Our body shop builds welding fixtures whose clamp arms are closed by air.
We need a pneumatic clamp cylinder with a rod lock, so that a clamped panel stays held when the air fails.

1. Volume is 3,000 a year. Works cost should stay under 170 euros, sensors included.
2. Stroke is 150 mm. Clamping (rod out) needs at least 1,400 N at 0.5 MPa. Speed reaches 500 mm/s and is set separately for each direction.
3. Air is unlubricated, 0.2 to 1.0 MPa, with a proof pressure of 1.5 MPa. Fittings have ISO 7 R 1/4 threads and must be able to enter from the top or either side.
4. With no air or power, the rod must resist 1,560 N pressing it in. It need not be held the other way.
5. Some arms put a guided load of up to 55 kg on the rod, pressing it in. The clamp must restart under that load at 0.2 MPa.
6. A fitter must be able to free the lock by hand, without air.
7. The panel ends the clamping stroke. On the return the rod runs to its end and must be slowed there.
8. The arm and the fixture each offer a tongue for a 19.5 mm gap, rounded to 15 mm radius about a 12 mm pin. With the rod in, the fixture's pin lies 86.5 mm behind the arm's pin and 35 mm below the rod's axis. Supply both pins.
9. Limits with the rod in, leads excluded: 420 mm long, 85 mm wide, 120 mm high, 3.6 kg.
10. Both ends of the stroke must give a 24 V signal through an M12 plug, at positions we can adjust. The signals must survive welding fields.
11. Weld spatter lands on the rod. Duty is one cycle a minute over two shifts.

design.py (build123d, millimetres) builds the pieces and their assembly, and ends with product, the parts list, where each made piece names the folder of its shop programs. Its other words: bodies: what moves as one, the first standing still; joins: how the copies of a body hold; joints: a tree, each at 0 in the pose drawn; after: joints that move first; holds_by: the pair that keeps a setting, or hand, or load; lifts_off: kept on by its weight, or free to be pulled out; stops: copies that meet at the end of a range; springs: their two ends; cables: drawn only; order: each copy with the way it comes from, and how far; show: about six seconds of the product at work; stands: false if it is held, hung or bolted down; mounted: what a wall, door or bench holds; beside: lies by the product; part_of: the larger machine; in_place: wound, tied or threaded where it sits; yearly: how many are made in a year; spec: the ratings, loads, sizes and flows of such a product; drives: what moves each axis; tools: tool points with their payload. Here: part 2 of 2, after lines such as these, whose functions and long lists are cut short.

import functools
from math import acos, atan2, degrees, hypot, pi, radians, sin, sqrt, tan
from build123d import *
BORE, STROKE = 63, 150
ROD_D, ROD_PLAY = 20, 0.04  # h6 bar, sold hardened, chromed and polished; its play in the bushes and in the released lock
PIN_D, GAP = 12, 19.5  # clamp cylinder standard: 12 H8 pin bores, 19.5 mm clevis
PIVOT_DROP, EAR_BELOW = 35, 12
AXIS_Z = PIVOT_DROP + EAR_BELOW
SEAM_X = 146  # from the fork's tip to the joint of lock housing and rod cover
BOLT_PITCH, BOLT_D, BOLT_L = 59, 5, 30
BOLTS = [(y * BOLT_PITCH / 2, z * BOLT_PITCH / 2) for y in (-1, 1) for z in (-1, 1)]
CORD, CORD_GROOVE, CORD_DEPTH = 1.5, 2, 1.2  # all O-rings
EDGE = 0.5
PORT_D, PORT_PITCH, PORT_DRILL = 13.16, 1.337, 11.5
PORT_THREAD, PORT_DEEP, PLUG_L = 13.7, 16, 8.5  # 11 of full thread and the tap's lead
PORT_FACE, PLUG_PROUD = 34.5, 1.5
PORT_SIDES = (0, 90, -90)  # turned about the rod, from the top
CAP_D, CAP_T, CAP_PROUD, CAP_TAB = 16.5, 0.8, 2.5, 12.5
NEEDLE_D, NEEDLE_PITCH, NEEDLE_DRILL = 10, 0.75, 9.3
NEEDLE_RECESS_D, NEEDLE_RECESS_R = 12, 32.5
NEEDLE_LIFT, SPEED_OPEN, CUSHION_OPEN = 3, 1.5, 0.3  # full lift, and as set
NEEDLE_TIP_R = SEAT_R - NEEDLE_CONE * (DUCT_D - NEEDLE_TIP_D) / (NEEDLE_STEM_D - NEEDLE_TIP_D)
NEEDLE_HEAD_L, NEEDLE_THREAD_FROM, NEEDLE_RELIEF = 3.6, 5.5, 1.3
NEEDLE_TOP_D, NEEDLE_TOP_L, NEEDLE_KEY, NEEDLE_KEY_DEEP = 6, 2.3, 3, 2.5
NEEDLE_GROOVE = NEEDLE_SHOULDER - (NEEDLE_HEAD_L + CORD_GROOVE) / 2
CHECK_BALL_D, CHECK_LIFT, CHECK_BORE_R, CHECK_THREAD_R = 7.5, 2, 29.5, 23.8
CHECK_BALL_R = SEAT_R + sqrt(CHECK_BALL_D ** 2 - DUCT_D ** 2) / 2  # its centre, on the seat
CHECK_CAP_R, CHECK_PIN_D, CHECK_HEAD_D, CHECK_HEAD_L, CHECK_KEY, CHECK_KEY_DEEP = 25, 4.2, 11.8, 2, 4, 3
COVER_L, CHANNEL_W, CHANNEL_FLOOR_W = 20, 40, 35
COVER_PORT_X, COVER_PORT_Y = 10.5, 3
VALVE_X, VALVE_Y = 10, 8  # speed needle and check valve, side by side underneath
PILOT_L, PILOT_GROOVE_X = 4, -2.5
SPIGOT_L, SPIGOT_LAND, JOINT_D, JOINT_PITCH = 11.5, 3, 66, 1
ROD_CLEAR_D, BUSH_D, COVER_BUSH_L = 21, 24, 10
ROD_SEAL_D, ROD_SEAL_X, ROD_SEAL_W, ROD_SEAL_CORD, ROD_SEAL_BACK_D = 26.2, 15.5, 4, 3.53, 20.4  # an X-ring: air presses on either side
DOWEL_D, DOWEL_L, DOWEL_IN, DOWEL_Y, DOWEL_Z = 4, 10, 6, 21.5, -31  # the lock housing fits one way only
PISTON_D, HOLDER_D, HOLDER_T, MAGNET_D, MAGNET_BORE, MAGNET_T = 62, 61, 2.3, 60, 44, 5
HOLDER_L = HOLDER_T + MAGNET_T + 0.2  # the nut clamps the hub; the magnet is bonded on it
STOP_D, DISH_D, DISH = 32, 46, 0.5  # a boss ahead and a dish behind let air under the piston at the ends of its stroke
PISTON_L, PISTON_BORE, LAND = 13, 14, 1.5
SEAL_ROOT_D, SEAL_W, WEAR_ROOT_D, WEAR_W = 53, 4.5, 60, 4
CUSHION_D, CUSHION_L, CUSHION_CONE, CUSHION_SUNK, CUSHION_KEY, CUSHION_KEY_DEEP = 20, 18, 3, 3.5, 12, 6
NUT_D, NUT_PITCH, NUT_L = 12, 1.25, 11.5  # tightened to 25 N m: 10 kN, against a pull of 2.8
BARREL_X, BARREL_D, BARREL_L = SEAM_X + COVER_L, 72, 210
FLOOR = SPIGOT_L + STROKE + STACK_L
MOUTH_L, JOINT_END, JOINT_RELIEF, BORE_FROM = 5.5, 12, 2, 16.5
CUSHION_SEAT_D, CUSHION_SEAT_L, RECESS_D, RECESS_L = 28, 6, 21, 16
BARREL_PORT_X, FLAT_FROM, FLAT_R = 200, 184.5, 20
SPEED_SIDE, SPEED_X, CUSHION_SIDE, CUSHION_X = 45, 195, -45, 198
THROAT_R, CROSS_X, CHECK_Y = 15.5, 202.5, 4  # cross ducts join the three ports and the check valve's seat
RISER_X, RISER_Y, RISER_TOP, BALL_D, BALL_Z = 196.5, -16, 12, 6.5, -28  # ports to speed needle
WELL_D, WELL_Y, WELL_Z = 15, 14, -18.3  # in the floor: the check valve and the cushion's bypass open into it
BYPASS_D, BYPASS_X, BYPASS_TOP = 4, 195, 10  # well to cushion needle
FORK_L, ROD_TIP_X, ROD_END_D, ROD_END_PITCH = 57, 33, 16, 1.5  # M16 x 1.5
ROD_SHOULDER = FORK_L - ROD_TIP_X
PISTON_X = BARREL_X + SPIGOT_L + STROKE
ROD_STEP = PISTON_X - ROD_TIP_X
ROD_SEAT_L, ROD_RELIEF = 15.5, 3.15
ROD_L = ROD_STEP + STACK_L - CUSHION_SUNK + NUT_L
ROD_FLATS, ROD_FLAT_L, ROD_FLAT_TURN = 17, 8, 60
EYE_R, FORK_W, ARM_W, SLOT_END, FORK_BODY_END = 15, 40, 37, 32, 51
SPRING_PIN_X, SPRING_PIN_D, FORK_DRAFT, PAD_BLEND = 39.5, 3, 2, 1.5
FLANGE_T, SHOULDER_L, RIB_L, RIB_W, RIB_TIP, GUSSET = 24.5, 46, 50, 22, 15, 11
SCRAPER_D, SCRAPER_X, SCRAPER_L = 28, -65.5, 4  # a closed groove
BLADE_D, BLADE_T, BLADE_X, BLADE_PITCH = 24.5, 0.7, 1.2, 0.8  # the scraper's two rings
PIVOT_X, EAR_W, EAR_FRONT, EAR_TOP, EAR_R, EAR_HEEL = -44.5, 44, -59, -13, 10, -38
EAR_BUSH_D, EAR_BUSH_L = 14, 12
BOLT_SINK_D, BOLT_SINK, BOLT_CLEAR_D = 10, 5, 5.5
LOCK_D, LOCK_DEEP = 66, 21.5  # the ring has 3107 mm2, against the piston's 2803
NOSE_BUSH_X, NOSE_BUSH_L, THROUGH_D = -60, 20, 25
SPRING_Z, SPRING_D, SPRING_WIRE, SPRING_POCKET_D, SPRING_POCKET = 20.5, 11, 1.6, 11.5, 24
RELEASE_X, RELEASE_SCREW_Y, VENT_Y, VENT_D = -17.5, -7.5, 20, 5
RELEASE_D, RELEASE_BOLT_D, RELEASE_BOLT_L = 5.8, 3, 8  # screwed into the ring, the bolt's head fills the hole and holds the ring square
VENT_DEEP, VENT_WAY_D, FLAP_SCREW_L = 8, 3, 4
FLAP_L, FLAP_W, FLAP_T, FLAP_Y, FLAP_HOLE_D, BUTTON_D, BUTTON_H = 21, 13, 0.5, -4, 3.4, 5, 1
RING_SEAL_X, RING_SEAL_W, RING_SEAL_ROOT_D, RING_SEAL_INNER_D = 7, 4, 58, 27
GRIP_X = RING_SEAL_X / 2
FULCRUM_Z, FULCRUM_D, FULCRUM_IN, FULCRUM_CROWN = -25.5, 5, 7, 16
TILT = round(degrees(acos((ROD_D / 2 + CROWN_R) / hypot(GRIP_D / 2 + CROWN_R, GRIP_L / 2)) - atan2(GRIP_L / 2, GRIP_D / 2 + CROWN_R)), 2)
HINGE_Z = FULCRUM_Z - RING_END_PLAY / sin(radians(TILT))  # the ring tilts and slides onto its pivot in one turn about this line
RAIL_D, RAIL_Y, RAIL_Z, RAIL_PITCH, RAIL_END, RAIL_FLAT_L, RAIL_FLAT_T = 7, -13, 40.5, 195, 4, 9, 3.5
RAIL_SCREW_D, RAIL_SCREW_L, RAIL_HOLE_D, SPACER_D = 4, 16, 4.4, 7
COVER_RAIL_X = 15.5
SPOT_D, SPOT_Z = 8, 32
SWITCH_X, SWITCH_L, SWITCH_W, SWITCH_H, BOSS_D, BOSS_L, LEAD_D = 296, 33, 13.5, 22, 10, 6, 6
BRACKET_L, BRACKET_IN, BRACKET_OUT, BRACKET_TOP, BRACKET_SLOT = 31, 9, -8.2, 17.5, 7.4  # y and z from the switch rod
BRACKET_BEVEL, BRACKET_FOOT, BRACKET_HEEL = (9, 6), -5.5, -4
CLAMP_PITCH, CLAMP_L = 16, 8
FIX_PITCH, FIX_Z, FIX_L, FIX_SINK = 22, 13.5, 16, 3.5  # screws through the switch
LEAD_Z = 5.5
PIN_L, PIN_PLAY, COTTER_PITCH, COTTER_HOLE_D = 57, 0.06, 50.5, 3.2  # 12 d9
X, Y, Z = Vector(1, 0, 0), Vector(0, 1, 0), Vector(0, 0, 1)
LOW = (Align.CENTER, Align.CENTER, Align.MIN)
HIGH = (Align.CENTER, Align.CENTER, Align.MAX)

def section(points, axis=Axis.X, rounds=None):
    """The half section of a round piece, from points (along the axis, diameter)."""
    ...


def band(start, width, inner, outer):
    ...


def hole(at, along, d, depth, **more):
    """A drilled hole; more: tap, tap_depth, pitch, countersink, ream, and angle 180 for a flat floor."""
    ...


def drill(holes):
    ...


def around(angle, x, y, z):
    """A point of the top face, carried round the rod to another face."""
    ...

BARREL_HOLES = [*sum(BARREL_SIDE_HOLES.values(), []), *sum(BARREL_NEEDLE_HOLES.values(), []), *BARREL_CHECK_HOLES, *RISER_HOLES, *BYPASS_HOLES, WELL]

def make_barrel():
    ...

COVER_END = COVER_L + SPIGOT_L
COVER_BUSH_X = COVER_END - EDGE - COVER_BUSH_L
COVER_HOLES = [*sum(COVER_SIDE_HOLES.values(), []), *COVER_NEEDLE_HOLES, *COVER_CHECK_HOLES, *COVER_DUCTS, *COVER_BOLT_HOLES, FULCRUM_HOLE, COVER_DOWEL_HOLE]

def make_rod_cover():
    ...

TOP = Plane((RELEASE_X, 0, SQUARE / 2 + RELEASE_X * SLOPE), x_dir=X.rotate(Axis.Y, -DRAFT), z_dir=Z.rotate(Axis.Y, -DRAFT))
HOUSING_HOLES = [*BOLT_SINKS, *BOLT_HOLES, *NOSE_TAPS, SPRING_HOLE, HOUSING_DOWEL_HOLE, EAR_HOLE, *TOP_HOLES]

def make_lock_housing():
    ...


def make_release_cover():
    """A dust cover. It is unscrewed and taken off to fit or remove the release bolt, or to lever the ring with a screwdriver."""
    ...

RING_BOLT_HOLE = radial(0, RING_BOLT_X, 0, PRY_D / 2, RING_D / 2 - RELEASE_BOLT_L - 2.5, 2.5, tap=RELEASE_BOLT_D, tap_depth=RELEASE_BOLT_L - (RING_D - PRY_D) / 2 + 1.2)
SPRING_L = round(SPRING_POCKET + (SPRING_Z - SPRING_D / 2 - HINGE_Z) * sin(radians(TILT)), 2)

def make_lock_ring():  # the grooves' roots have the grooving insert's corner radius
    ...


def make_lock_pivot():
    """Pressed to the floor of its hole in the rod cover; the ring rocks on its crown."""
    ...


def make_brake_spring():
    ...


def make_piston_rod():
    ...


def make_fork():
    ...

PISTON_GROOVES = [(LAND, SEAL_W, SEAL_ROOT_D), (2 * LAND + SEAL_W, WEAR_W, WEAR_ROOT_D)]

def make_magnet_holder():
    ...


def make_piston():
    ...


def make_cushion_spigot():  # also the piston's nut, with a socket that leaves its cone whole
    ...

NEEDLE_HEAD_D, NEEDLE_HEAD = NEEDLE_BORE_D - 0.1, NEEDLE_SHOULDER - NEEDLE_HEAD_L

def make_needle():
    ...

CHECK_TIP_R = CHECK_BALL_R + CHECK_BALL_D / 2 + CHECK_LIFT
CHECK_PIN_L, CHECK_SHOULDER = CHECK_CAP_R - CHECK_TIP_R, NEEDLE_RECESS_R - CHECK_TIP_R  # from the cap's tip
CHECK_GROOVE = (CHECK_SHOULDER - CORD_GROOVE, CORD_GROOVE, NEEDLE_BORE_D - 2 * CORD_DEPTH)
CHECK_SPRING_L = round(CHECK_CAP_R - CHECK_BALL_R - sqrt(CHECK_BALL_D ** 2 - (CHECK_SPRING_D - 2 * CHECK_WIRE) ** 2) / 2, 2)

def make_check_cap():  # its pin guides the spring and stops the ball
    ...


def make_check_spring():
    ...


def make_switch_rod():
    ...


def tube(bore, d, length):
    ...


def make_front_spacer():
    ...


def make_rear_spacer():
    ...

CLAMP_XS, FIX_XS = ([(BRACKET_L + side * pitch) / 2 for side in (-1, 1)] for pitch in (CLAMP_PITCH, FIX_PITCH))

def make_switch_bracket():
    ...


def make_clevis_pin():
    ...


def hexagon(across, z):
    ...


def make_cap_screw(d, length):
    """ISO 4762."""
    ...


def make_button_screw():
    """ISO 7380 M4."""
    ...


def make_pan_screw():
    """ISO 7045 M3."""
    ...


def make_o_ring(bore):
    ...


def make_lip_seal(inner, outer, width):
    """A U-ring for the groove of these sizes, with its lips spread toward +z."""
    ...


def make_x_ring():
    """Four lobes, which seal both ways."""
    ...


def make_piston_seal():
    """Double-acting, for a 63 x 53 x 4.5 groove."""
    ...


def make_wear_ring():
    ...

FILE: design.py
def make_bush(bore, d, length):
    """As pressed in: tight by 0.3% of its seat, and by 0.05 at least."""
    with BuildPart() as bush:
        revolve(section(band(0, length, bore, d + max(0.05, 0.003 * d)), Axis.Z), Axis.Z)
        chamfer(bush.edges().filter_by(GeomType.CIRCLE), 0.3)
    return bush.part


def make_scraper():
    """The rubber carrier, in whose groove the scraping rings float."""
    with BuildPart() as scraper:
        revolve(section(band(0, SCRAPER_L, ROD_CLEAR_D, SCRAPER_D + 0.8), Axis.Z), Axis.Z)
        revolve(section(band(BLADE_X, BLADE_PITCH + BLADE_T, 0, BLADE_D), Axis.Z), Axis.Z, mode=Mode.SUBTRACT)
    return scraper.part


def make_scraper_ring():
    """Split, so that it hugs the rod."""
    with BuildPart() as ring:
        revolve(section(band(0, BLADE_T, ROD_D, BLADE_D), Axis.Z), Axis.Z)
        Box(BLADE_D, 0.5, 4 * BLADE_T, align=(Align.MIN, Align.CENTER, Align.CENTER), mode=Mode.SUBTRACT)
    return ring.part


def make_cushion_seal():
    """Steel-backed, with a lip that lifts to let air in."""
    with BuildPart() as seal:
        revolve(section([(0, CUSHION_D - 0.6), (0, CUSHION_D + 1.4), (2.5, CUSHION_D + 4), (0, CUSHION_D + 5), (0, CUSHION_SEAT_D + 0.4), (5.5, CUSHION_SEAT_D + 0.4),
                         (5.5, CUSHION_D + 2), (1.5, CUSHION_D - 0.6)], Axis.Z), Axis.Z)
    return seal.part


def make_retaining_ring():
    """Self-locking ring for a bore, with six teeth."""
    with BuildPart() as ring:
        with BuildSketch():
            Circle(NEEDLE_RECESS_D / 2 + 0.1)
            with PolarLocations(NEEDLE_RECESS_D / 2, 6):
                Circle(1.1, mode=Mode.SUBTRACT)
            Circle(NEEDLE_TOP_D / 2 + 0.3, mode=Mode.SUBTRACT)
        extrude(amount=0.4)
    return ring.part


def make_port_plug():
    """R 1/4, hexagon socket."""
    with BuildPart() as plug:
        Cylinder(PORT_D / 2, PLUG_L, align=HIGH)
        chamfer(plug.edges().filter_by(GeomType.CIRCLE), 0.8)
        extrude(hexagon(6, 0), -5, mode=Mode.SUBTRACT)
    return plug.part


def make_dust_cap():
    with BuildPart() as cap:
        with BuildSketch():
            Circle(CAP_D / 2)
            SlotCenterPoint((CAP_TAB / 2, 0), (CAP_TAB - 2.75, 0), 5.5)
        extrude(amount=-CAP_T)
        revolve(section([(0, 0), (0, PORT_D + 0.04), (-7, PORT_D + 0.04), (-8, PORT_D - 1.5), (-8, 0)], Axis.Z), Axis.Z)
        Cylinder(PORT_D / 2 - 1.4, 7, align=HIGH, mode=Mode.SUBTRACT)
    return cap.part


def make_ball(d):
    with BuildPart() as ball:
        Sphere(d / 2)
    return ball.part


def make_dowel(d, length):
    with BuildPart() as dowel:
        Cylinder(d / 2, length, align=LOW)
        chamfer(dowel.edges().filter_by(GeomType.CIRCLE), 0.4)
    return dowel.part


def make_spring_pin():
    """As driven in; it is 3.4 across when free."""
    with BuildPart() as pin:
        revolve(section(band(0, FORK_W, SPRING_PIN_D - 1.2, SPRING_PIN_D + 0.03), Axis.Z), Axis.Z)
        Box(SPRING_PIN_D, 0.4, 3 * FORK_W, align=(Align.MIN, Align.CENTER, Align.CENTER), mode=Mode.SUBTRACT)
    return pin.part


def make_split_pin():
    """ISO 1234 3.2 x 20, lying flat."""
    with BuildPart() as pin:
        with BuildSketch():
            Circle(2.9)
            Rectangle(23, 2.4, align=(Align.MIN, Align.CENTER))
            Circle(1.6, mode=Mode.SUBTRACT)
            Rectangle(23, 0.2, align=(Align.MIN, Align.CENTER), mode=Mode.SUBTRACT)
        extrude(amount=1.8)
    return pin.part


LEAD_AT = Vector(SWITCH_L - 0.5 + BOSS_L, BRACKET_IN + SWITCH_W / 2, LEAD_Z)


def make_reed_switch():
    """In the bracket's coordinates: potted case, lamp window, rating recess and cable boss."""
    with BuildPart() as switch:
        with Locations((-0.5, BRACKET_IN, BRACKET_TOP)):
            Box(SWITCH_L, SWITCH_W, SWITCH_H, align=(Align.MIN, Align.MIN, Align.MAX))
        fillet(switch.faces().sort_by(Axis.Y)[-1].edges(), 1)
        fillet(switch.edges().filter_by(lambda e: abs(e.center().Y - BRACKET_IN) < 0.01), EDGE)
        with BuildSketch(Plane.XY.offset(BRACKET_TOP)):
            with Locations((11, LEAD_AT.Y)):
                Rectangle(6.5, 6.5)
            with Locations((26.5, LEAD_AT.Y)):
                Rectangle(4.5, 6.5)
        extrude(amount=-0.6, mode=Mode.SUBTRACT)
        with Locations(Plane(LEAD_AT, z_dir=X)):
            Cylinder(BOSS_D / 2, BOSS_L, align=HIGH)
        fillet(switch.faces().sort_by(Axis.X)[-1].edges(), 1.5)
        for x in FIX_XS:
            drill([hole((x, BRACKET_IN + SWITCH_W, FIX_Z), -Y, d, depth, angle=180) for d, depth in ((6, FIX_SINK), (3.4, SWITCH_W))])
    return switch.part


PLUG_D, PLUG_BODY_L, PLUG_NUT_L = 14, 28, 16


def make_plug_body():
    """M12 plug, moulded on the switch's lead; z from the cable's end."""
    with BuildPart() as body:
        revolve(section([(0, 0), (0, LEAD_D + 1.5), (10, 10), (13, PLUG_D), (PLUG_BODY_L, PLUG_D), (PLUG_BODY_L, 0)], Axis.Z), Axis.Z)
        for k in range(3):  # ribbed, to bend with the lead
            revolve(section(band(2 + 2.5 * k, 1, LEAD_D + 0.8, PLUG_D), Axis.Z), Axis.Z, mode=Mode.SUBTRACT)
    return body.part


def make_plug_nut():
    """M12 x 1 coupling, knurled, with its four pins."""
    with BuildPart() as nut:
        revolve(section([(0, 0), (0, PLUG_D), (8, PLUG_D), (8.5, 12), (PLUG_NUT_L, 12), (PLUG_NUT_L, 9.5), (7, 9.5), (7, 0)], Axis.Z), Axis.Z)
        with PolarLocations(PLUG_D / 2 + 0.2, 24):
            Cylinder(0.5, 7, align=LOW, mode=Mode.SUBTRACT)
        with Locations((0, 0, 7)), PolarLocations(2.5, 4):
            Cylinder(0.5, 6.5, align=LOW)
    return nut.part


# ---------------------------------------------------------------- places
def on_axis(x):
    return Location((x, 0, AXIS_Z))


def along_rod(x, z=0, way=1):
    """For a piece whose own axis is z."""
    return Location((x, 0, AXIS_Z + z), (0, 90 * way, 0))


def on_face(angle, x, y, z):
    return on_axis(x) * Rot(angle, 0, 0) * Pos(0, y, z)


def underneath(x, y, down):
    return on_face(180, x, -y, down)


RING_X = SEAM_X - LOCK_DEEP
HINGE = Vector(RING_X + GRIP_X, 0, AXIS_Z + HINGE_Z)
TILTED = Pos(HINGE) * Rot(0, TILT, 0) * Pos(-HINGE)
HOUSING_TOP = on_axis(SEAM_X) * TOP.location
PORTS = [(SEAM_X + COVER_PORT_X, COVER_PORT_Y), (BARREL_X + BARREL_PORT_X, 0)]
NEEDLES = {"rear speed": (SPEED_SIDE, BARREL_X + SPEED_X, 0, SPEED_OPEN), "cushion": (CUSHION_SIDE, BARREL_X + CUSHION_X, 0, CUSHION_OPEN),
           "front speed": (180, SEAM_X + VALVE_X, VALVE_Y, SPEED_OPEN)}
CHECKS = {"rear check": (BARREL_X + CROSS_X, CHECK_Y), "front check": (SEAM_X + VALVE_X, VALVE_Y)}
RAIL_X = SEAM_X + COVER_RAIL_X
PISTON_AT = PISTON_X + HOLDER_L
# One switch is mounted. The other is packed loose and the pins come in a bag; they lie behind the barrel
SWITCHES = [Location((SWITCH_X + 0.5, RAIL_Y, AXIS_Z + RAIL_Z)), Location((215, 122, -BRACKET_FOOT))]
PLUGS = [Location((x, y, PLUG_D / 2), (0, -90, 0)) for x, y in ((235, 50), (270, 180))]
PINS_AT = Vector(190, 74, 0)
# The release bolt holds the lock open for assembly, shipping and service. It is taken out before use, and lies by the pins
RELEASE_BOLT_AT = Location((282, 104, RELEASE_BOLT_D), (180, 0, 0))

if __name__ == "__main__":
    needle, needle_ring, retainer, scraper_ring = make_needle(), make_o_ring(8), make_retaining_ring(), make_scraper_ring()
    bracket, switch, plug_body, plug_nut = make_switch_bracket(), make_reed_switch(), make_plug_body(), make_plug_nut()
    bolt, clamp_screw, switch_screw, rail_screw = make_cap_screw(BOLT_D, BOLT_L), make_cap_screw(4, CLAMP_L), make_cap_screw(3, FIX_L), make_button_screw()
    port_plug, dust_cap, ear_bush = make_port_plug(), make_dust_cap(), make_bush(PIN_D, EAR_BUSH_D, EAR_BUSH_L)
    sealing_ball, check_ball, check_spring, check_cap = make_ball(BALL_D), make_ball(CHECK_BALL_D), make_check_spring(), make_check_cap()
    spring_washer, pin, washer, split_pin = tube(4.1, 7, 1.2), make_clevis_pin(), tube(PIN_D + 0.1, 18, 1), make_split_pin()
    assembly = Compound(children=[
        on_axis(BARREL_X) * make_barrel(),  # Barrel-1
        on_axis(SEAM_X) * make_rod_cover(),  # Rod cover-1
        on_axis(SEAM_X) * make_lock_housing(),  # Lock housing-1
        *[Location((SEAM_X - FLANGE_T + BOLT_SINK, y, AXIS_Z + z), (0, -90, 0)) * bolt for y, z in BOLTS],  # Housing screw
        *[Location((SEAM_X + PIVOT_X, side * (GAP / 2 + 0.2), AXIS_Z - PIVOT_DROP), (-90 * side, 0, 0)) * ear_bush for side in (-1, 1)],  # Ear bush
        along_rod(SEAM_X + NOSE_BUSH_X) * make_bush(ROD_D + ROD_PLAY, BUSH_D, NOSE_BUSH_L),  # Nose bush-1
        along_rod(SEAM_X + COVER_BUSH_X) * make_bush(ROD_D + ROD_PLAY, BUSH_D, COVER_BUSH_L),  # Cover bush-1
        along_rod(SEAM_X + SCRAPER_X) * make_scraper(),  # Scraper-1
        *[along_rod(SEAM_X + SCRAPER_X + BLADE_X + k * BLADE_PITCH) * Rot(0, 0, 180 * k) * scraper_ring for k in range(2)],  # Scraper ring
        along_rod(SEAM_X + ROD_SEAL_X + ROD_SEAL_W / 2) * make_x_ring(),  # Rod seal-1
        along_rod(SEAM_X + PILOT_GROOVE_X + CORD_GROOVE / 2) * make_o_ring(63.5),  # Lock O-ring-1
        along_rod(BARREL_X + SPIGOT_LAND + CORD_GROOVE / 2) * make_o_ring(64),  # Barrel O-ring-1
        along_rod(BARREL_X + FLOOR + EDGE) * make_cushion_seal(),  # Cushion seal-1
        *[Location((BARREL_X + x, y, AXIS_Z + BALL_Z)) * sealing_ball for x, y in ((RISER_X, RISER_Y), (BYPASS_X, WELL_Y))],  # Sealing ball
        *[on_face(a, x, y, NEEDLE_TIP_R + lift) * needle for a, x, y, lift in NEEDLES.values()],  # Needle
        *[on_face(a, x, y, NEEDLE_TIP_R + lift + NEEDLE_GROOVE + CORD_GROOVE / 2) * needle_ring for a, x, y, lift in NEEDLES.values()],  # Needle O-ring
        *[on_face(a, x, y, NEEDLE_RECESS_R) * retainer for a, x, y, _ in NEEDLES.values()],  # Retaining ring
        *[underneath(x, y, CHECK_BALL_R) * check_ball for x, y in CHECKS.values()],  # Check ball
        *[underneath(x, y, CHECK_CAP_R - CHECK_SPRING_L) * check_spring for x, y in CHECKS.values()],  # Check spring
        *[underneath(x, y, CHECK_TIP_R) * check_cap for x, y in CHECKS.values()],  # Check cap
        *[underneath(x, y, NEEDLE_RECESS_R - CORD_GROOVE / 2) * needle_ring for x, y in CHECKS.values()],  # Check O-ring
        *[on_face(a, x, y, PORT_FACE + PLUG_PROUD) * port_plug for x, y in PORTS for a in PORT_SIDES[1:]],  # Port plug
        *[on_face(0, x, y, PORT_FACE + CAP_PROUD) * dust_cap for x, y in PORTS],  # Dust cap
        TILTED * on_axis(RING_X) * make_lock_ring(),  # Lock ring-1
        TILTED * along_rod(RING_X + RING_SEAL_X) * make_lip_seal(RING_SEAL_ROOT_D, LOCK_D, RING_SEAL_W - 0.5),  # Ring outer seal-1
        TILTED * along_rod(RING_X + RING_SEAL_X) * make_lip_seal(ROD_D, RING_SEAL_INNER_D, RING_SEAL_W - 0.5),  # Ring inner seal-1
        along_rod(SEAM_X - PILOT_L + FULCRUM_IN, FULCRUM_Z, -1) * make_lock_pivot(),  # Lock pivot-1
        Location((SEAM_X + DOWEL_IN, DOWEL_Y, AXIS_Z + DOWEL_Z), (0, -90, 0)) * make_dowel(DOWEL_D, DOWEL_L),  # Housing dowel-1
        along_rod(RING_X - SPRING_POCKET, SPRING_Z) * make_brake_spring(),  # Brake spring-1
        HOUSING_TOP * make_release_cover(),  # Release cover-1
        HOUSING_TOP * Pos(0, RELEASE_SCREW_Y, FLAP_T) * make_pan_screw(),  # Cover screw-1
        HOUSING_TOP * Pos(0, VENT_Y, 1 - VENT_DEEP) * make_dowel(VENT_D + 0.08, 3),  # Vent filter-1
        on_axis(ROD_TIP_X) * Rot(-ROD_FLAT_TURN, 0, 0) * make_piston_rod(),  # Piston rod-1
        on_axis(0) * make_fork(),  # Fork-1
        Location((SPRING_PIN_X, -FORK_W / 2, AXIS_Z), (-90, 0, 0)) * make_spring_pin(),  # Spring pin-1
        along_rod(PISTON_X) * make_magnet_holder(),  # Magnet holder-1
        along_rod(PISTON_X + HOLDER_T) * tube(MAGNET_BORE, MAGNET_D, MAGNET_T),  # Magnet-1
        along_rod(PISTON_AT) * make_piston(),  # Piston-1
        along_rod(PISTON_AT + CORD_GROOVE / 2) * make_o_ring(13.5),  # Piston O-ring-1
        along_rod(PISTON_AT + LAND + SEAL_W / 2) * make_piston_seal(),  # Piston seal-1
        along_rod(PISTON_AT + PISTON_GROOVES[1][0]) * make_wear_ring(),  # Wear ring-1
        along_rod(PISTON_AT + PISTON_L - CUSHION_SUNK) * make_cushion_spigot(),  # Cushion spigot-1
        on_face(0, RAIL_X, RAIL_Y, RAIL_Z) * make_switch_rod(),  # Switch rod-1
        on_face(0, RAIL_X, RAIL_Y, PORT_FACE) * make_front_spacer(),  # Front spacer-1
        on_face(0, RAIL_X + RAIL_PITCH, RAIL_Y, SPOT_Z) * make_rear_spacer(),  # Rear spacer-1
        *[on_face(0, RAIL_X + x, RAIL_Y, RAIL_Z + RAIL_FLAT_T / 2) * rail_screw for x in (0, RAIL_PITCH)],  # Switch rod screw
        *[at * bracket for at in SWITCHES],  # Switch bracket
        *[at * switch for at in SWITCHES],  # Reed switch
        *[at * Location((x, BRACKET_IN + SWITCH_W - FIX_SINK, FIX_Z), (-90, 0, 0)) * switch_screw for at in SWITCHES for x in FIX_XS],  # Switch screw
        *[at * Location((x, -RAIL_D / 2 - CLAMP_L, 0), (90, 0, 0)) * clamp_screw for at in SWITCHES for x in CLAMP_XS],  # Clamp screw
        *[at * Location((x, BRACKET_OUT, 0), (90, 0, 0)) * spring_washer for at in SWITCHES for x in CLAMP_XS],  # Spring washer
        *[at * plug_body for at in PLUGS],  # Plug body
        *[at * Pos(0, 0, PLUG_BODY_L) * plug_nut for at in PLUGS],  # Plug nut
        *[Location(PINS_AT + (0, 16 * k, (PIN_D - PIN_PLAY) / 2), (0, 90, 0)) * pin for k in range(2)],  # Clevis pin
        *[Location(PINS_AT + (105 + 21 * k, 12, 0)) * washer for k in range(4)],  # Pin washer
        *[Location(PINS_AT + (68, 8 * k, 0)) * split_pin for k in range(4)],  # Split pin
        RELEASE_BOLT_AT * make_cap_screw(RELEASE_BOLT_D, RELEASE_BOLT_L),  # Release bolt-1
    ])


def made(folder, material, finish, **more):
    return {"folder": folder, "material": material, "finish": finish, **more}


def bought(name, finish=None, material=None, grams=None, **more):
    given = {"finish": finish, "material": material, "grams": grams}
    return {"bought": name, **{key: value for key, value in given.items() if value}, **more}


def thread(male, d, pitch, start, end):
    return {"male": male, "d": d, "pitch": pitch, "from": list(start), "to": list(end)}


def tapped(holes):
    return [thread(False, h["tap"], h.get("pitch", round(h["tap"] - h["d"], 2)), h["at"], Vector(h["at"]) + Vector(h["along"]) * h["tap_depth"]) for h in holes if "tap" in h]


def copies(name, count):
    return [f"{name}-{k + 1}" for k in range(count)]


def put(names, way, travel, **more):
    return {"put": [names] if isinstance(names, str) else names, "from": list(way), "travel": travel, **more}


def axis_at(x, y=0, z=0):
    return [x, y, AXIS_Z + z]


def lifted(needle, lift):
    """The joint's value with a needle this far off its seat."""
    return {needle: (lift - NEEDLES[needle][-1]) * NEEDLE_TURN}


def air(port, room, needle, stroke, bore, check=None):
    """From a top port to one side of the piston: past a needle, or with that shut, through its check valve."""
    shut = {"lock": -TILT, "stroke": stroke, **lifted(needle, 0)}
    return {"of": "air", "bar": 10, "in": axis_at(*port, PORT_FACE - PORT_THREAD), "out": axis_at(room, 0, 18), "bore": bore,
            "open": {**shut, **({check: CHECK_LIFT} if check else lifted(needle, NEEDLE_LIFT))}, "shut": shut}


def lead(body, switch, plug, bends):
    """From a switch's boss, by way of these points, to its plug."""
    start, end = (switch * Pos(LEAD_AT)).position, plug.position
    return {"d": LEAD_D, "finish": "#e4e6d6 plastic", "through": [[body, list(start), list(X)], *[["body", at, way] for at, way in bends], ["body", list(end), list(-X)]]}


ALLOY, NBR, SILVER = "aluminium 6061-T6", "rubber NBR", "#c9cdc8 anodised aluminium"
ROD_GROUP = ["Piston rod-1", "Fork-1", "Spring pin-1", "Magnet holder-1", "Magnet-1", "Piston-1", "Piston O-ring-1", "Piston seal-1", "Wear ring-1", "Cushion spigot-1"]
NEEDLE_WAYS = [around(side, 0, 0, 1) for side, *_ in NEEDLES.values()]
PLUG_WAYS = [around(side, 0, 0, 1) for _ in PORTS for side in PORT_SIDES[1:]]
NEEDLE_TURN = 360 / NEEDLE_PITCH  # degrees for a millimetre
PUSH = pi / 4 * BORE ** 2  # N for each MPa

product = {
    "name": "Pneumatic clamp cylinder with one-way rod lock, 63 x 150",
    "yearly": 3000,
    "part_of": "car body welding fixture",
    "pieces": {
        "Barrel": made("barrel", ALLOY, SILVER, threads=[*tapped(BARREL_HOLES), thread(False, JOINT_D, JOINT_PITCH, X * MOUTH_L, X * JOINT_END)]),
        "Rod cover": made("rod_cover", ALLOY, SILVER, threads=[*tapped(COVER_HOLES), thread(True, JOINT_D, JOINT_PITCH, X * (COVER_L + SPIGOT_LAND + CORD_GROOVE), X * COVER_END)]),
        "Lock housing": made("lock_housing", "aluminium A356", "#8a9492 aluminium", threads=tapped(HOUSING_HOLES)),
        "Release cover": made("release_cover", "stainless steel 304", "stainless steel"),
        "Lock ring": made("lock_ring", "bearing steel 100Cr6", "blackened steel", threads=tapped([RING_BOLT_HOLE])),
        "Lock pivot": made("lock_pivot", "bearing steel 100Cr6", "blackened steel"),
        "Brake spring": made("brake_spring", "spring steel", "zinc steel"),
        "Piston rod": made("piston_rod", "hardened shaft steel", "chrome", threads=[thread(True, ROD_END_D, ROD_END_PITCH, X * 0, X * (ROD_SHOULDER - ROD_RELIEF)),
                                                                                    thread(True, NUT_D, NUT_PITCH, X * (ROD_STEP + ROD_SEAT_L + ROD_RELIEF), X * ROD_L)]),
        "Fork": made("fork", "ductile iron", "#23261f paint", threads=[thread(False, ROD_END_D, ROD_END_PITCH, X * SLOT_END, X * FORK_L)]),
        "Magnet holder": made("magnet_holder", ALLOY, "aluminium"),
        "Piston": made("piston", ALLOY, "aluminium"),
        "Cushion spigot": made("cushion_spigot", "free-cutting steel 11SMnPb30", "zinc steel", threads=[thread(False, NUT_D, NUT_PITCH, Z * 0, Z * NUT_L)]),
        "Needle": made("needle", "brass C360", "nickel", threads=[thread(True, NEEDLE_D, NEEDLE_PITCH, Z * NEEDLE_THREAD_FROM, Z * (NEEDLE_HEAD - NEEDLE_RELIEF))]),
        "Check cap": made("check_cap", "brass C360", "nickel", threads=[thread(True, NEEDLE_D, NEEDLE_PITCH, Z * CHECK_PIN_L, Z * CHECK_GROOVE[0])]),
        "Check spring": made("check_spring", "stainless steel 304", "stainless steel"),
        "Switch rod": made("switch_rod", "free-cutting steel 11SMnPb30", "zinc steel"),
        "Front spacer": made("front_spacer", ALLOY, "aluminium"),
        "Rear spacer": made("rear_spacer", ALLOY, "aluminium"),
        "Switch bracket": made("switch_bracket", "aluminium 6063-T6", SILVER),
        "Clevis pin": made("clevis_pin", "steel C45", "zinc steel"),
        "Housing screw": bought(f"ISO4762 M{BOLT_D}x{BOLT_L}", "nickel"),
        "Switch rod screw": bought(f"ISO7380 M{RAIL_SCREW_D}x{RAIL_SCREW_L}", "nickel"),
        "Cover screw": bought(f"ISO7045 M3x{FLAP_SCREW_L}", "nickel"),
        "Release bolt": bought(f"ISO4762 M{RELEASE_BOLT_D}x{RELEASE_BOLT_L}", "nickel"),
        "Switch screw": bought(f"ISO4762 M3x{FIX_L}", "blackened steel"),
        "Clamp screw": bought(f"ISO4762 M4x{CLAMP_L}", "blackened steel"),
        "Spring washer": bought("spring washer DIN 7980 for M4", "blackened steel", "spring steel"),  # captive, not squeezed: the screw's tip bears on the switch rod
        "Pin washer": bought("shim washer DIN 988 12 x 18 x 1", "zinc steel", "spring steel"),
        "Split pin": bought("split pin ISO 1234 3.2 x 20", "zinc steel", "mild steel S235"),
        "Spring pin": bought("slotted spring pin ISO 8752 3 x 40", "blackened steel", "spring steel"),
        "Housing dowel": bought(f"ISO2338 {DOWEL_D}x{DOWEL_L}"),
        "Sealing ball": bought(f"BALL {BALL_D}"),
        "Check ball": bought(f"BALL {CHECK_BALL_D}", "stainless steel", "stainless steel 420"),
        "Retaining ring": bought("self-locking retaining ring for a 12 bore", "stainless steel", "stainless spring steel 301", flexible=True),
        "Ear bush": bought("plain bush 12 x 14 x 12, bronze", "bronze", "phosphor bronze"),
        "Nose bush": bought("oil-filled sintered bush ISO 2795 20 x 24 x 20", "bronze", "sintered bronze"),
        "Cover bush": bought("oil-filled sintered bush 20 x 24 x 10", "bronze", "sintered bronze"),
        "Vent filter": bought("sintered filter 5 x 3", "#3a3026 bronze", "sintered bronze"),
        "Scraper": bought("metal rod scraper 20 x 28 x 4", "black rubber", NBR),
        "Scraper ring": bought("metal rod scraper 20 x 28 x 4", "bronze", "phosphor bronze", flexible=True),
        "Rod seal": bought("X-ring 20.22 x 3.53 NBR, double-acting rod seal", "black rubber", NBR),
        "Ring outer seal": bought("U-ring piston seal 66 x 58 x 3.5 NBR", "black rubber", NBR),
        "Ring inner seal": bought("U-ring rod seal 20 x 27 x 3.5 NBR", "black rubber", NBR),
        "Piston seal": bought("double-acting piston seal 63 x 53 NBR", "black rubber", NBR),
        "Cushion seal": bought("steel-backed cushion seal 20 x 28 x 5.5 NBR", "black rubber", NBR),
        "Lock O-ring": bought("ORING 63.5x1.5", material=NBR),
        "Barrel O-ring": bought("ORING 64x1.5", material=NBR),
        "Piston O-ring": bought("ORING 13.5x1.5", material=NBR),
        "Needle O-ring": bought("ORING 8x1.5", material=NBR),
        "Check O-ring": bought("ORING 8x1.5", material=NBR),
        "Wear ring": bought("split wear ring 63 x 60 x 3.8", "white plastic", "acetal (POM)", flexible=True),
        "Magnet": bought("ring magnet NdFeB 60 x 44 x 5", "nickel", "neodymium", 49),
        "Port plug": bought("hexagon socket plug R1/4 with sealant", "zinc steel", "mild steel S235", threads=[thread(True, PORT_D, PORT_PITCH, Z * 0, Z * -PLUG_L)]),
        "Dust cap": bought("push-in dust cap with tab for 1/4 ports", "black plastic", "LDPE"),
        "Reed switch": bought("reed switch for welding fields, two-wire, 24 V 40 mA, with lamp and lead", "#25292a plastic", "PBT-GF30", 35),
        "Plug body": bought("M12 plug, A-coded, moulded on", "#e4e6d6 plastic", "PVC", 7),
        "Plug nut": bought("M12 plug, A-coded, moulded on", "nickel", "brass C360", 9),
    },

    "bodies": {
        "body": ["Barrel-1", "Rod cover-1", "Lock housing-1"],
        "rod": ROD_GROUP,
        "lock ring": ["Lock ring-1", "Ring outer seal-1", "Ring inner seal-1"],
        "switch": ["Switch bracket-1", "Reed switch-1", *copies("Switch screw", 2), *copies("Clamp screw", 2), *copies("Spring washer", 2)],
        **{f"{name} needle": [f"Needle-{k + 1}", f"Needle O-ring-{k + 1}"] for k, name in enumerate(NEEDLES)},
        **{f"{name} ball": [f"Check ball-{k + 1}"] for k, name in enumerate(CHECKS)},
    },
    # Threadlocker secures the barrel's thread, the cushion spigot and the fixing screws; they are listed as threads only
    # Barrel and rod cover are a marked pair: the barrel's ports are cut with its own cover screwed tight.
    # So are fork and rod: the rod is drilled through the fork's hole, once the two are screwed tight.
    "joins": [
        *[[name, "Lock housing-1", "press"] for name in ("Ear bush-1", "Ear bush-2", "Nose bush-1", "Vent filter-1")],
        *[[name, "Rod cover-1", "press"] for name in ("Cover bush-1", "Lock pivot-1", "Housing dowel-1", "Retaining ring-3", "Dust cap-1")],
        *[[name, "Barrel-1", "press"] for name in ("Cushion seal-1", *copies("Sealing ball", 2), "Retaining ring-1", "Retaining ring-2", "Dust cap-2")],
        ["Spring pin-1", "Fork-1", "press"],
        ["Magnet-1", "Magnet holder-1", "glue"],
    ],
    "joints": [
        # The round rod can also turn, until its fork is pinned. Only retraction needs the lock released: extension eases the ring by itself
        {"name": "stroke", "type": "slide", "on": "body", "moves": "rod", "at": axis_at(SEAM_X), "axis": list(-X), "range": [0, STROKE], "after": {"lock": -TILT}},
        {"name": "lock", "type": "hinge", "on": "body", "moves": "lock ring", "at": list(HINGE), "axis": list(Y), "range": [-TILT, 0], "holds_by": "load"},
        # With a switch at the very rear, the air line takes a side port, clear of the lead.
        # The bracket slides, or lifts off its rod, only with its clamp screws slackened
        {"name": "switch setting", "type": "slide", "on": "body", "moves": "switch", "at": axis_at(SWITCH_X, RAIL_Y, RAIL_Z), "axis": list(X),
         "range": [PORTS[0][0] + CAP_TAB - 2 - SWITCH_X, PORTS[1][0] - CAP_D / 2 - SWITCH_X - SWITCH_L], "lifts_off": True, "holds_by": ["Clamp screw-1", "Switch rod-1"]},
        *[{"name": name, "type": "screw", "on": "body", "moves": f"{name} needle", "at": list(on_face(side, x, y, 0).position), "axis": list(NEEDLE_WAYS[k]), "pitch": NEEDLE_PITCH,
           "range": [-lift * NEEDLE_TURN, (NEEDLE_LIFT - lift) * NEEDLE_TURN], "holds_by": [f"Needle O-ring-{k + 1}", "Barrel-1" if x > BARREL_X else "Rod cover-1"]}
          for k, (name, (side, x, y, lift)) in enumerate(NEEDLES.items())],
        *[{"name": name, "type": "slide", "on": "body", "moves": f"{name} ball", "at": axis_at(x, y, -CHECK_BALL_R), "axis": list(-Z), "range": [0, CHECK_LIFT], "holds_by": "load"}
          for name, (x, y) in CHECKS.items()],
    ],
    "stops": [
        {"joint": "stroke", "at": 0, "between": ["Piston-1", "Barrel-1"]},
        {"joint": "stroke", "at": STROKE, "between": ["Magnet holder-1", "Rod cover-1"]},
        *[{"joint": name, "at": CHECK_LIFT, "between": [f"Check ball-{k + 1}", f"Check cap-{k + 1}"]} for k, name in enumerate(CHECKS)],
    ],
    "springs": [
        {"copy": "Brake spring-1", "from": ["body", axis_at(RING_X - SPRING_POCKET, 0, SPRING_Z)], "to": ["lock ring", axis_at(RING_X - SPRING_POCKET + SPRING_L, 0, SPRING_Z)]},
        *[{"copy": f"Check spring-{k + 1}", "from": ["body", axis_at(x, y, -CHECK_CAP_R)], "to": [f"{name} ball", axis_at(x, y, CHECK_SPRING_L - CHECK_CAP_R)]}
          for k, (name, (x, y)) in enumerate(CHECKS.items())],
    ],
    # Rated at 0.5 MPa, peak at the 1.0 MPa limit. The lock is the brake: it holds 1560 N against retraction when the front ports are vented.
    # In service the work ends the clamping stroke. The bare front stop takes 0.4 J: 500 mm/s with 2 kg on the fork, 120 mm/s with the full payload.
    "drives": [{"joint": "stroke", "by": ["Barrel-1", "Piston-1"], "rated": round(0.5 * PUSH), "peak": round(PUSH), "speed": 500, "brake": True}],
    # The payload is a guided load that presses the rod in, at 35% of what the lock holds. The lock holds nothing that hangs from the fork,
    # and the fixture's arm and its hinge carry the weight across the rod.
    "tools": [{"on": "Fork-1", "at": axis_at(EYE_R), "payload_kg": 55}],
    # Air: 0.2 to 1.0 MPa from the fixture's five-port valve. At each end it goes in through the check valve and out past the speed needle,
    # so the front needle sets the clamping speed and the rear one the return. The front ports also feed the lock ring, ahead of both.
    # Stop: the valve vents the front ports, and the spring applies the lock.
    # Restart: the rear ports first, until the piston has taken the load off the lock; then the front ports free it from 0.2 MPa.
    # Without that step, at a friction of 0.15, it frees the payload from 0.3 MPa and the full 1560 N from 0.65.
    # 24 V DC, 40 mA at most, from two inputs of the fixture's controller: each two-core lead runs from its M12 plug to one reed switch and back.
    "cables": [
        lead("switch", SWITCHES[0], PLUGS[0], [(axis_at(368, 22, 41), [0.7, 0.65, -0.3]), (axis_at(386, 52, 0), [0, 0.2, -1]), ([345, 54, 6], list(-X))]),
        lead("body", SWITCHES[1], PLUGS[1], [([350, 136, LEAD_D / 2], list(X)), ([375, 158, LEAD_D / 2], list(Y)), ([350, 180, LEAD_D / 2], list(-X))]),
    ],
    # The release bolt holds ring and spring in the housing, and the ring square, until the rod is in.
    # The rod goes in from the front, tail first, so that no seal passes its flats or its fork's thread.
    "order": [
        put("Lock housing-1", Z, 90),
        put("Nose bush-1", X, 65),
        *[{"put": [name], "in_place": "opened"} for name in ("Scraper-1", *copies("Scraper ring", 2))],
        put("Ear bush-1", -Y, 20),
        put("Ear bush-2", Y, 20),
        put("Vent filter-1", TOP.z_dir, 15),
        put("Brake spring-1", X, 50),
        {"group": "lock", "steps": [
            {"put": ["Lock ring-1"]},
            {"put": ["Ring inner seal-1"], "in_place": "opened"},
            {"put": ["Ring outer seal-1"], "in_place": "opened"},
        ]},
        put("@lock", X, 25),
        {"group": "cover", "steps": [
            {"put": ["Rod cover-1"]},
            put(["Lock pivot-1", "Housing dowel-1"], -X, 15),
            put("Cover bush-1", X, 15),
            *[{"put": [name], "in_place": "opened"} for name in ("Rod seal-1", "Barrel O-ring-1", "Lock O-ring-1")],
        ]},
        put("@cover", X, 15),
        put(copies("Housing screw", 4), -X, 70),
        {"group": "rod and fork", "steps": [
            {"put": ["Piston rod-1"]},
            put("Fork-1", -X, 30),
            put("Spring pin-1", -Y, 45),
        ]},
        put("@rod and fork", -X, 285),
        {"group": "magnet", "steps": [{"put": ["Magnet holder-1"]}, put("Magnet-1", X, 10)]},
        put("@magnet", X, 35),
        put("Piston O-ring-1", X, 30),
        {"group": "piston", "steps": [{"put": ["Piston-1"]}, *[{"put": [name], "in_place": "opened"} for name in ("Piston seal-1", "Wear ring-1")]]},
        put("@piston", X, 30),
        put("Cushion spigot-1", X, 20),
        {"group": "barrel", "steps": [
            {"put": ["Barrel-1"]},
            put("Cushion seal-1", -X, 200),
            put(copies("Sealing ball", 2), -Z, 15),
        ]},
        put("@barrel", X, 205),
        *[step for k in (1, 2) for step in (
            put(f"Check ball-{k}", -Z, 30),
            put(f"Check spring-{k}", -Z, 25),
            {"group": f"cap {k}", "steps": [{"put": [f"Check cap-{k}"]}, {"put": [f"Check O-ring-{k}"], "in_place": "opened"}]},
            put(f"@cap {k}", -Z, 20))],
        put("Release cover-1", TOP.z_dir, 10),
        put("Cover screw-1", TOP.z_dir, 12),
        *[step for k, way in enumerate(NEEDLE_WAYS) for step in (
            {"group": f"valve {k + 1}", "steps": [{"put": [f"Needle-{k + 1}"]}, {"put": [f"Needle O-ring-{k + 1}"], "in_place": "opened"}]},
            put(f"@valve {k + 1}", way, 30),
            put(f"Retaining ring-{k + 1}", way, 10))],
        *[put(f"Port plug-{k + 1}", way, 15) for k, way in enumerate(PLUG_WAYS)],
        put(copies("Dust cap", 2), Z, 15),
        put(["Front spacer-1", "Rear spacer-1"], Z, 15),
        put("Switch rod-1", Z, 15),
        put(copies("Switch rod screw", 2), Z, 25),
        *[step for k in (1, 2) for step in (
            {"group": f"switch {k}", "steps": [
                {"put": [f"Switch bracket-{k}"]},
                put(f"Reed switch-{k}", Y, 20),
                put([f"Switch screw-{2 * k - 1}", f"Switch screw-{2 * k}"], Y, 25)]},
            put(f"@switch {k}", Z, 30),
            put([f"Spring washer-{2 * k - 1}", f"Spring washer-{2 * k}"], -Y, 10),
            put([f"Clamp screw-{2 * k - 1}", f"Clamp screw-{2 * k}"], -Y, 15),
            put([f"Plug body-{k}", f"Plug nut-{k}"], Z, 20))],
        put([*copies("Clevis pin", 2), *copies("Pin washer", 4), *copies("Split pin", 4), "Release bolt-1"], Z, 20),
    ],
    "show": [
        {"move": {"lock": -TILT, "rear check": CHECK_LIFT}, "seconds": 0.3},  # the ring is eased by the rod as it extends
        {"move": {"stroke": STROKE}, "seconds": 1.6},
        {"move": {"lock": 0, "rear check": 0}, "seconds": 1},
        {"move": {"lock": -TILT, "front check": CHECK_LIFT}, "seconds": 0.5},
        {"move": {"stroke": 8}, "seconds": 1.5},
        {"move": {"stroke": 0}, "seconds": 0.6},
        {"move": {"lock": 0, "front check": 0}, "seconds": 0.5},
    ],
    "stands": False,
    "mounted": ["Lock housing-1"],  # by its ears, on a pin of the fixture about which the whole cylinder swings
    "beside": ["Reed switch-2", "Switch bracket-2", "Plug body-2", "Plug nut-2", *[f"{name}-{k}" for name in ("Switch screw", "Clamp screw", "Spring washer") for k in (3, 4)],
               *copies("Clevis pin", 2), *copies("Pin washer", 4), *copies("Split pin", 4), "Release bolt-1"],
    "spec": {
        "grams": 3200,  # an estimate, as mounted
        "volts": 24,
        "size": [BARREL_X + BARREL_L, None, None],
        "mates": [["Barrel-1", "G1/4"], ["Rod cover-1", "G1/4"]],  # Rc 1/4, which has this diameter and pitch
        "work": [{"drive": "stroke", "by": "fluid", "out": "stroke", "travel": STROKE, "newtons": round(0.45 * PUSH), "rated": round(0.5 * PUSH)}],
        "loads": [{"in": "Barrel-1", "bar": 15}, {"on": "Fork-1", "newtons": round(PUSH), "way": list(X), "at": axis_at(EYE_R)}],
        "flows": [
            air(PORTS[0], BARREL_X + BORE_FROM, "front speed", 0, 5),
            air(PORTS[1], BARREL_X + FLOOR - DISH / 2, "rear speed", STROKE / 2, 5),
            air(PORTS[1], BARREL_X + FLOOR - DISH / 2, "cushion", 0, 2),
            air(PORTS[0], BARREL_X + BORE_FROM, "front speed", 0, 5, "front check"),
            air(PORTS[1], BARREL_X + FLOOR - DISH / 2, "rear speed", STROKE / 2, 5, "rear check"),
        ],
    },
}
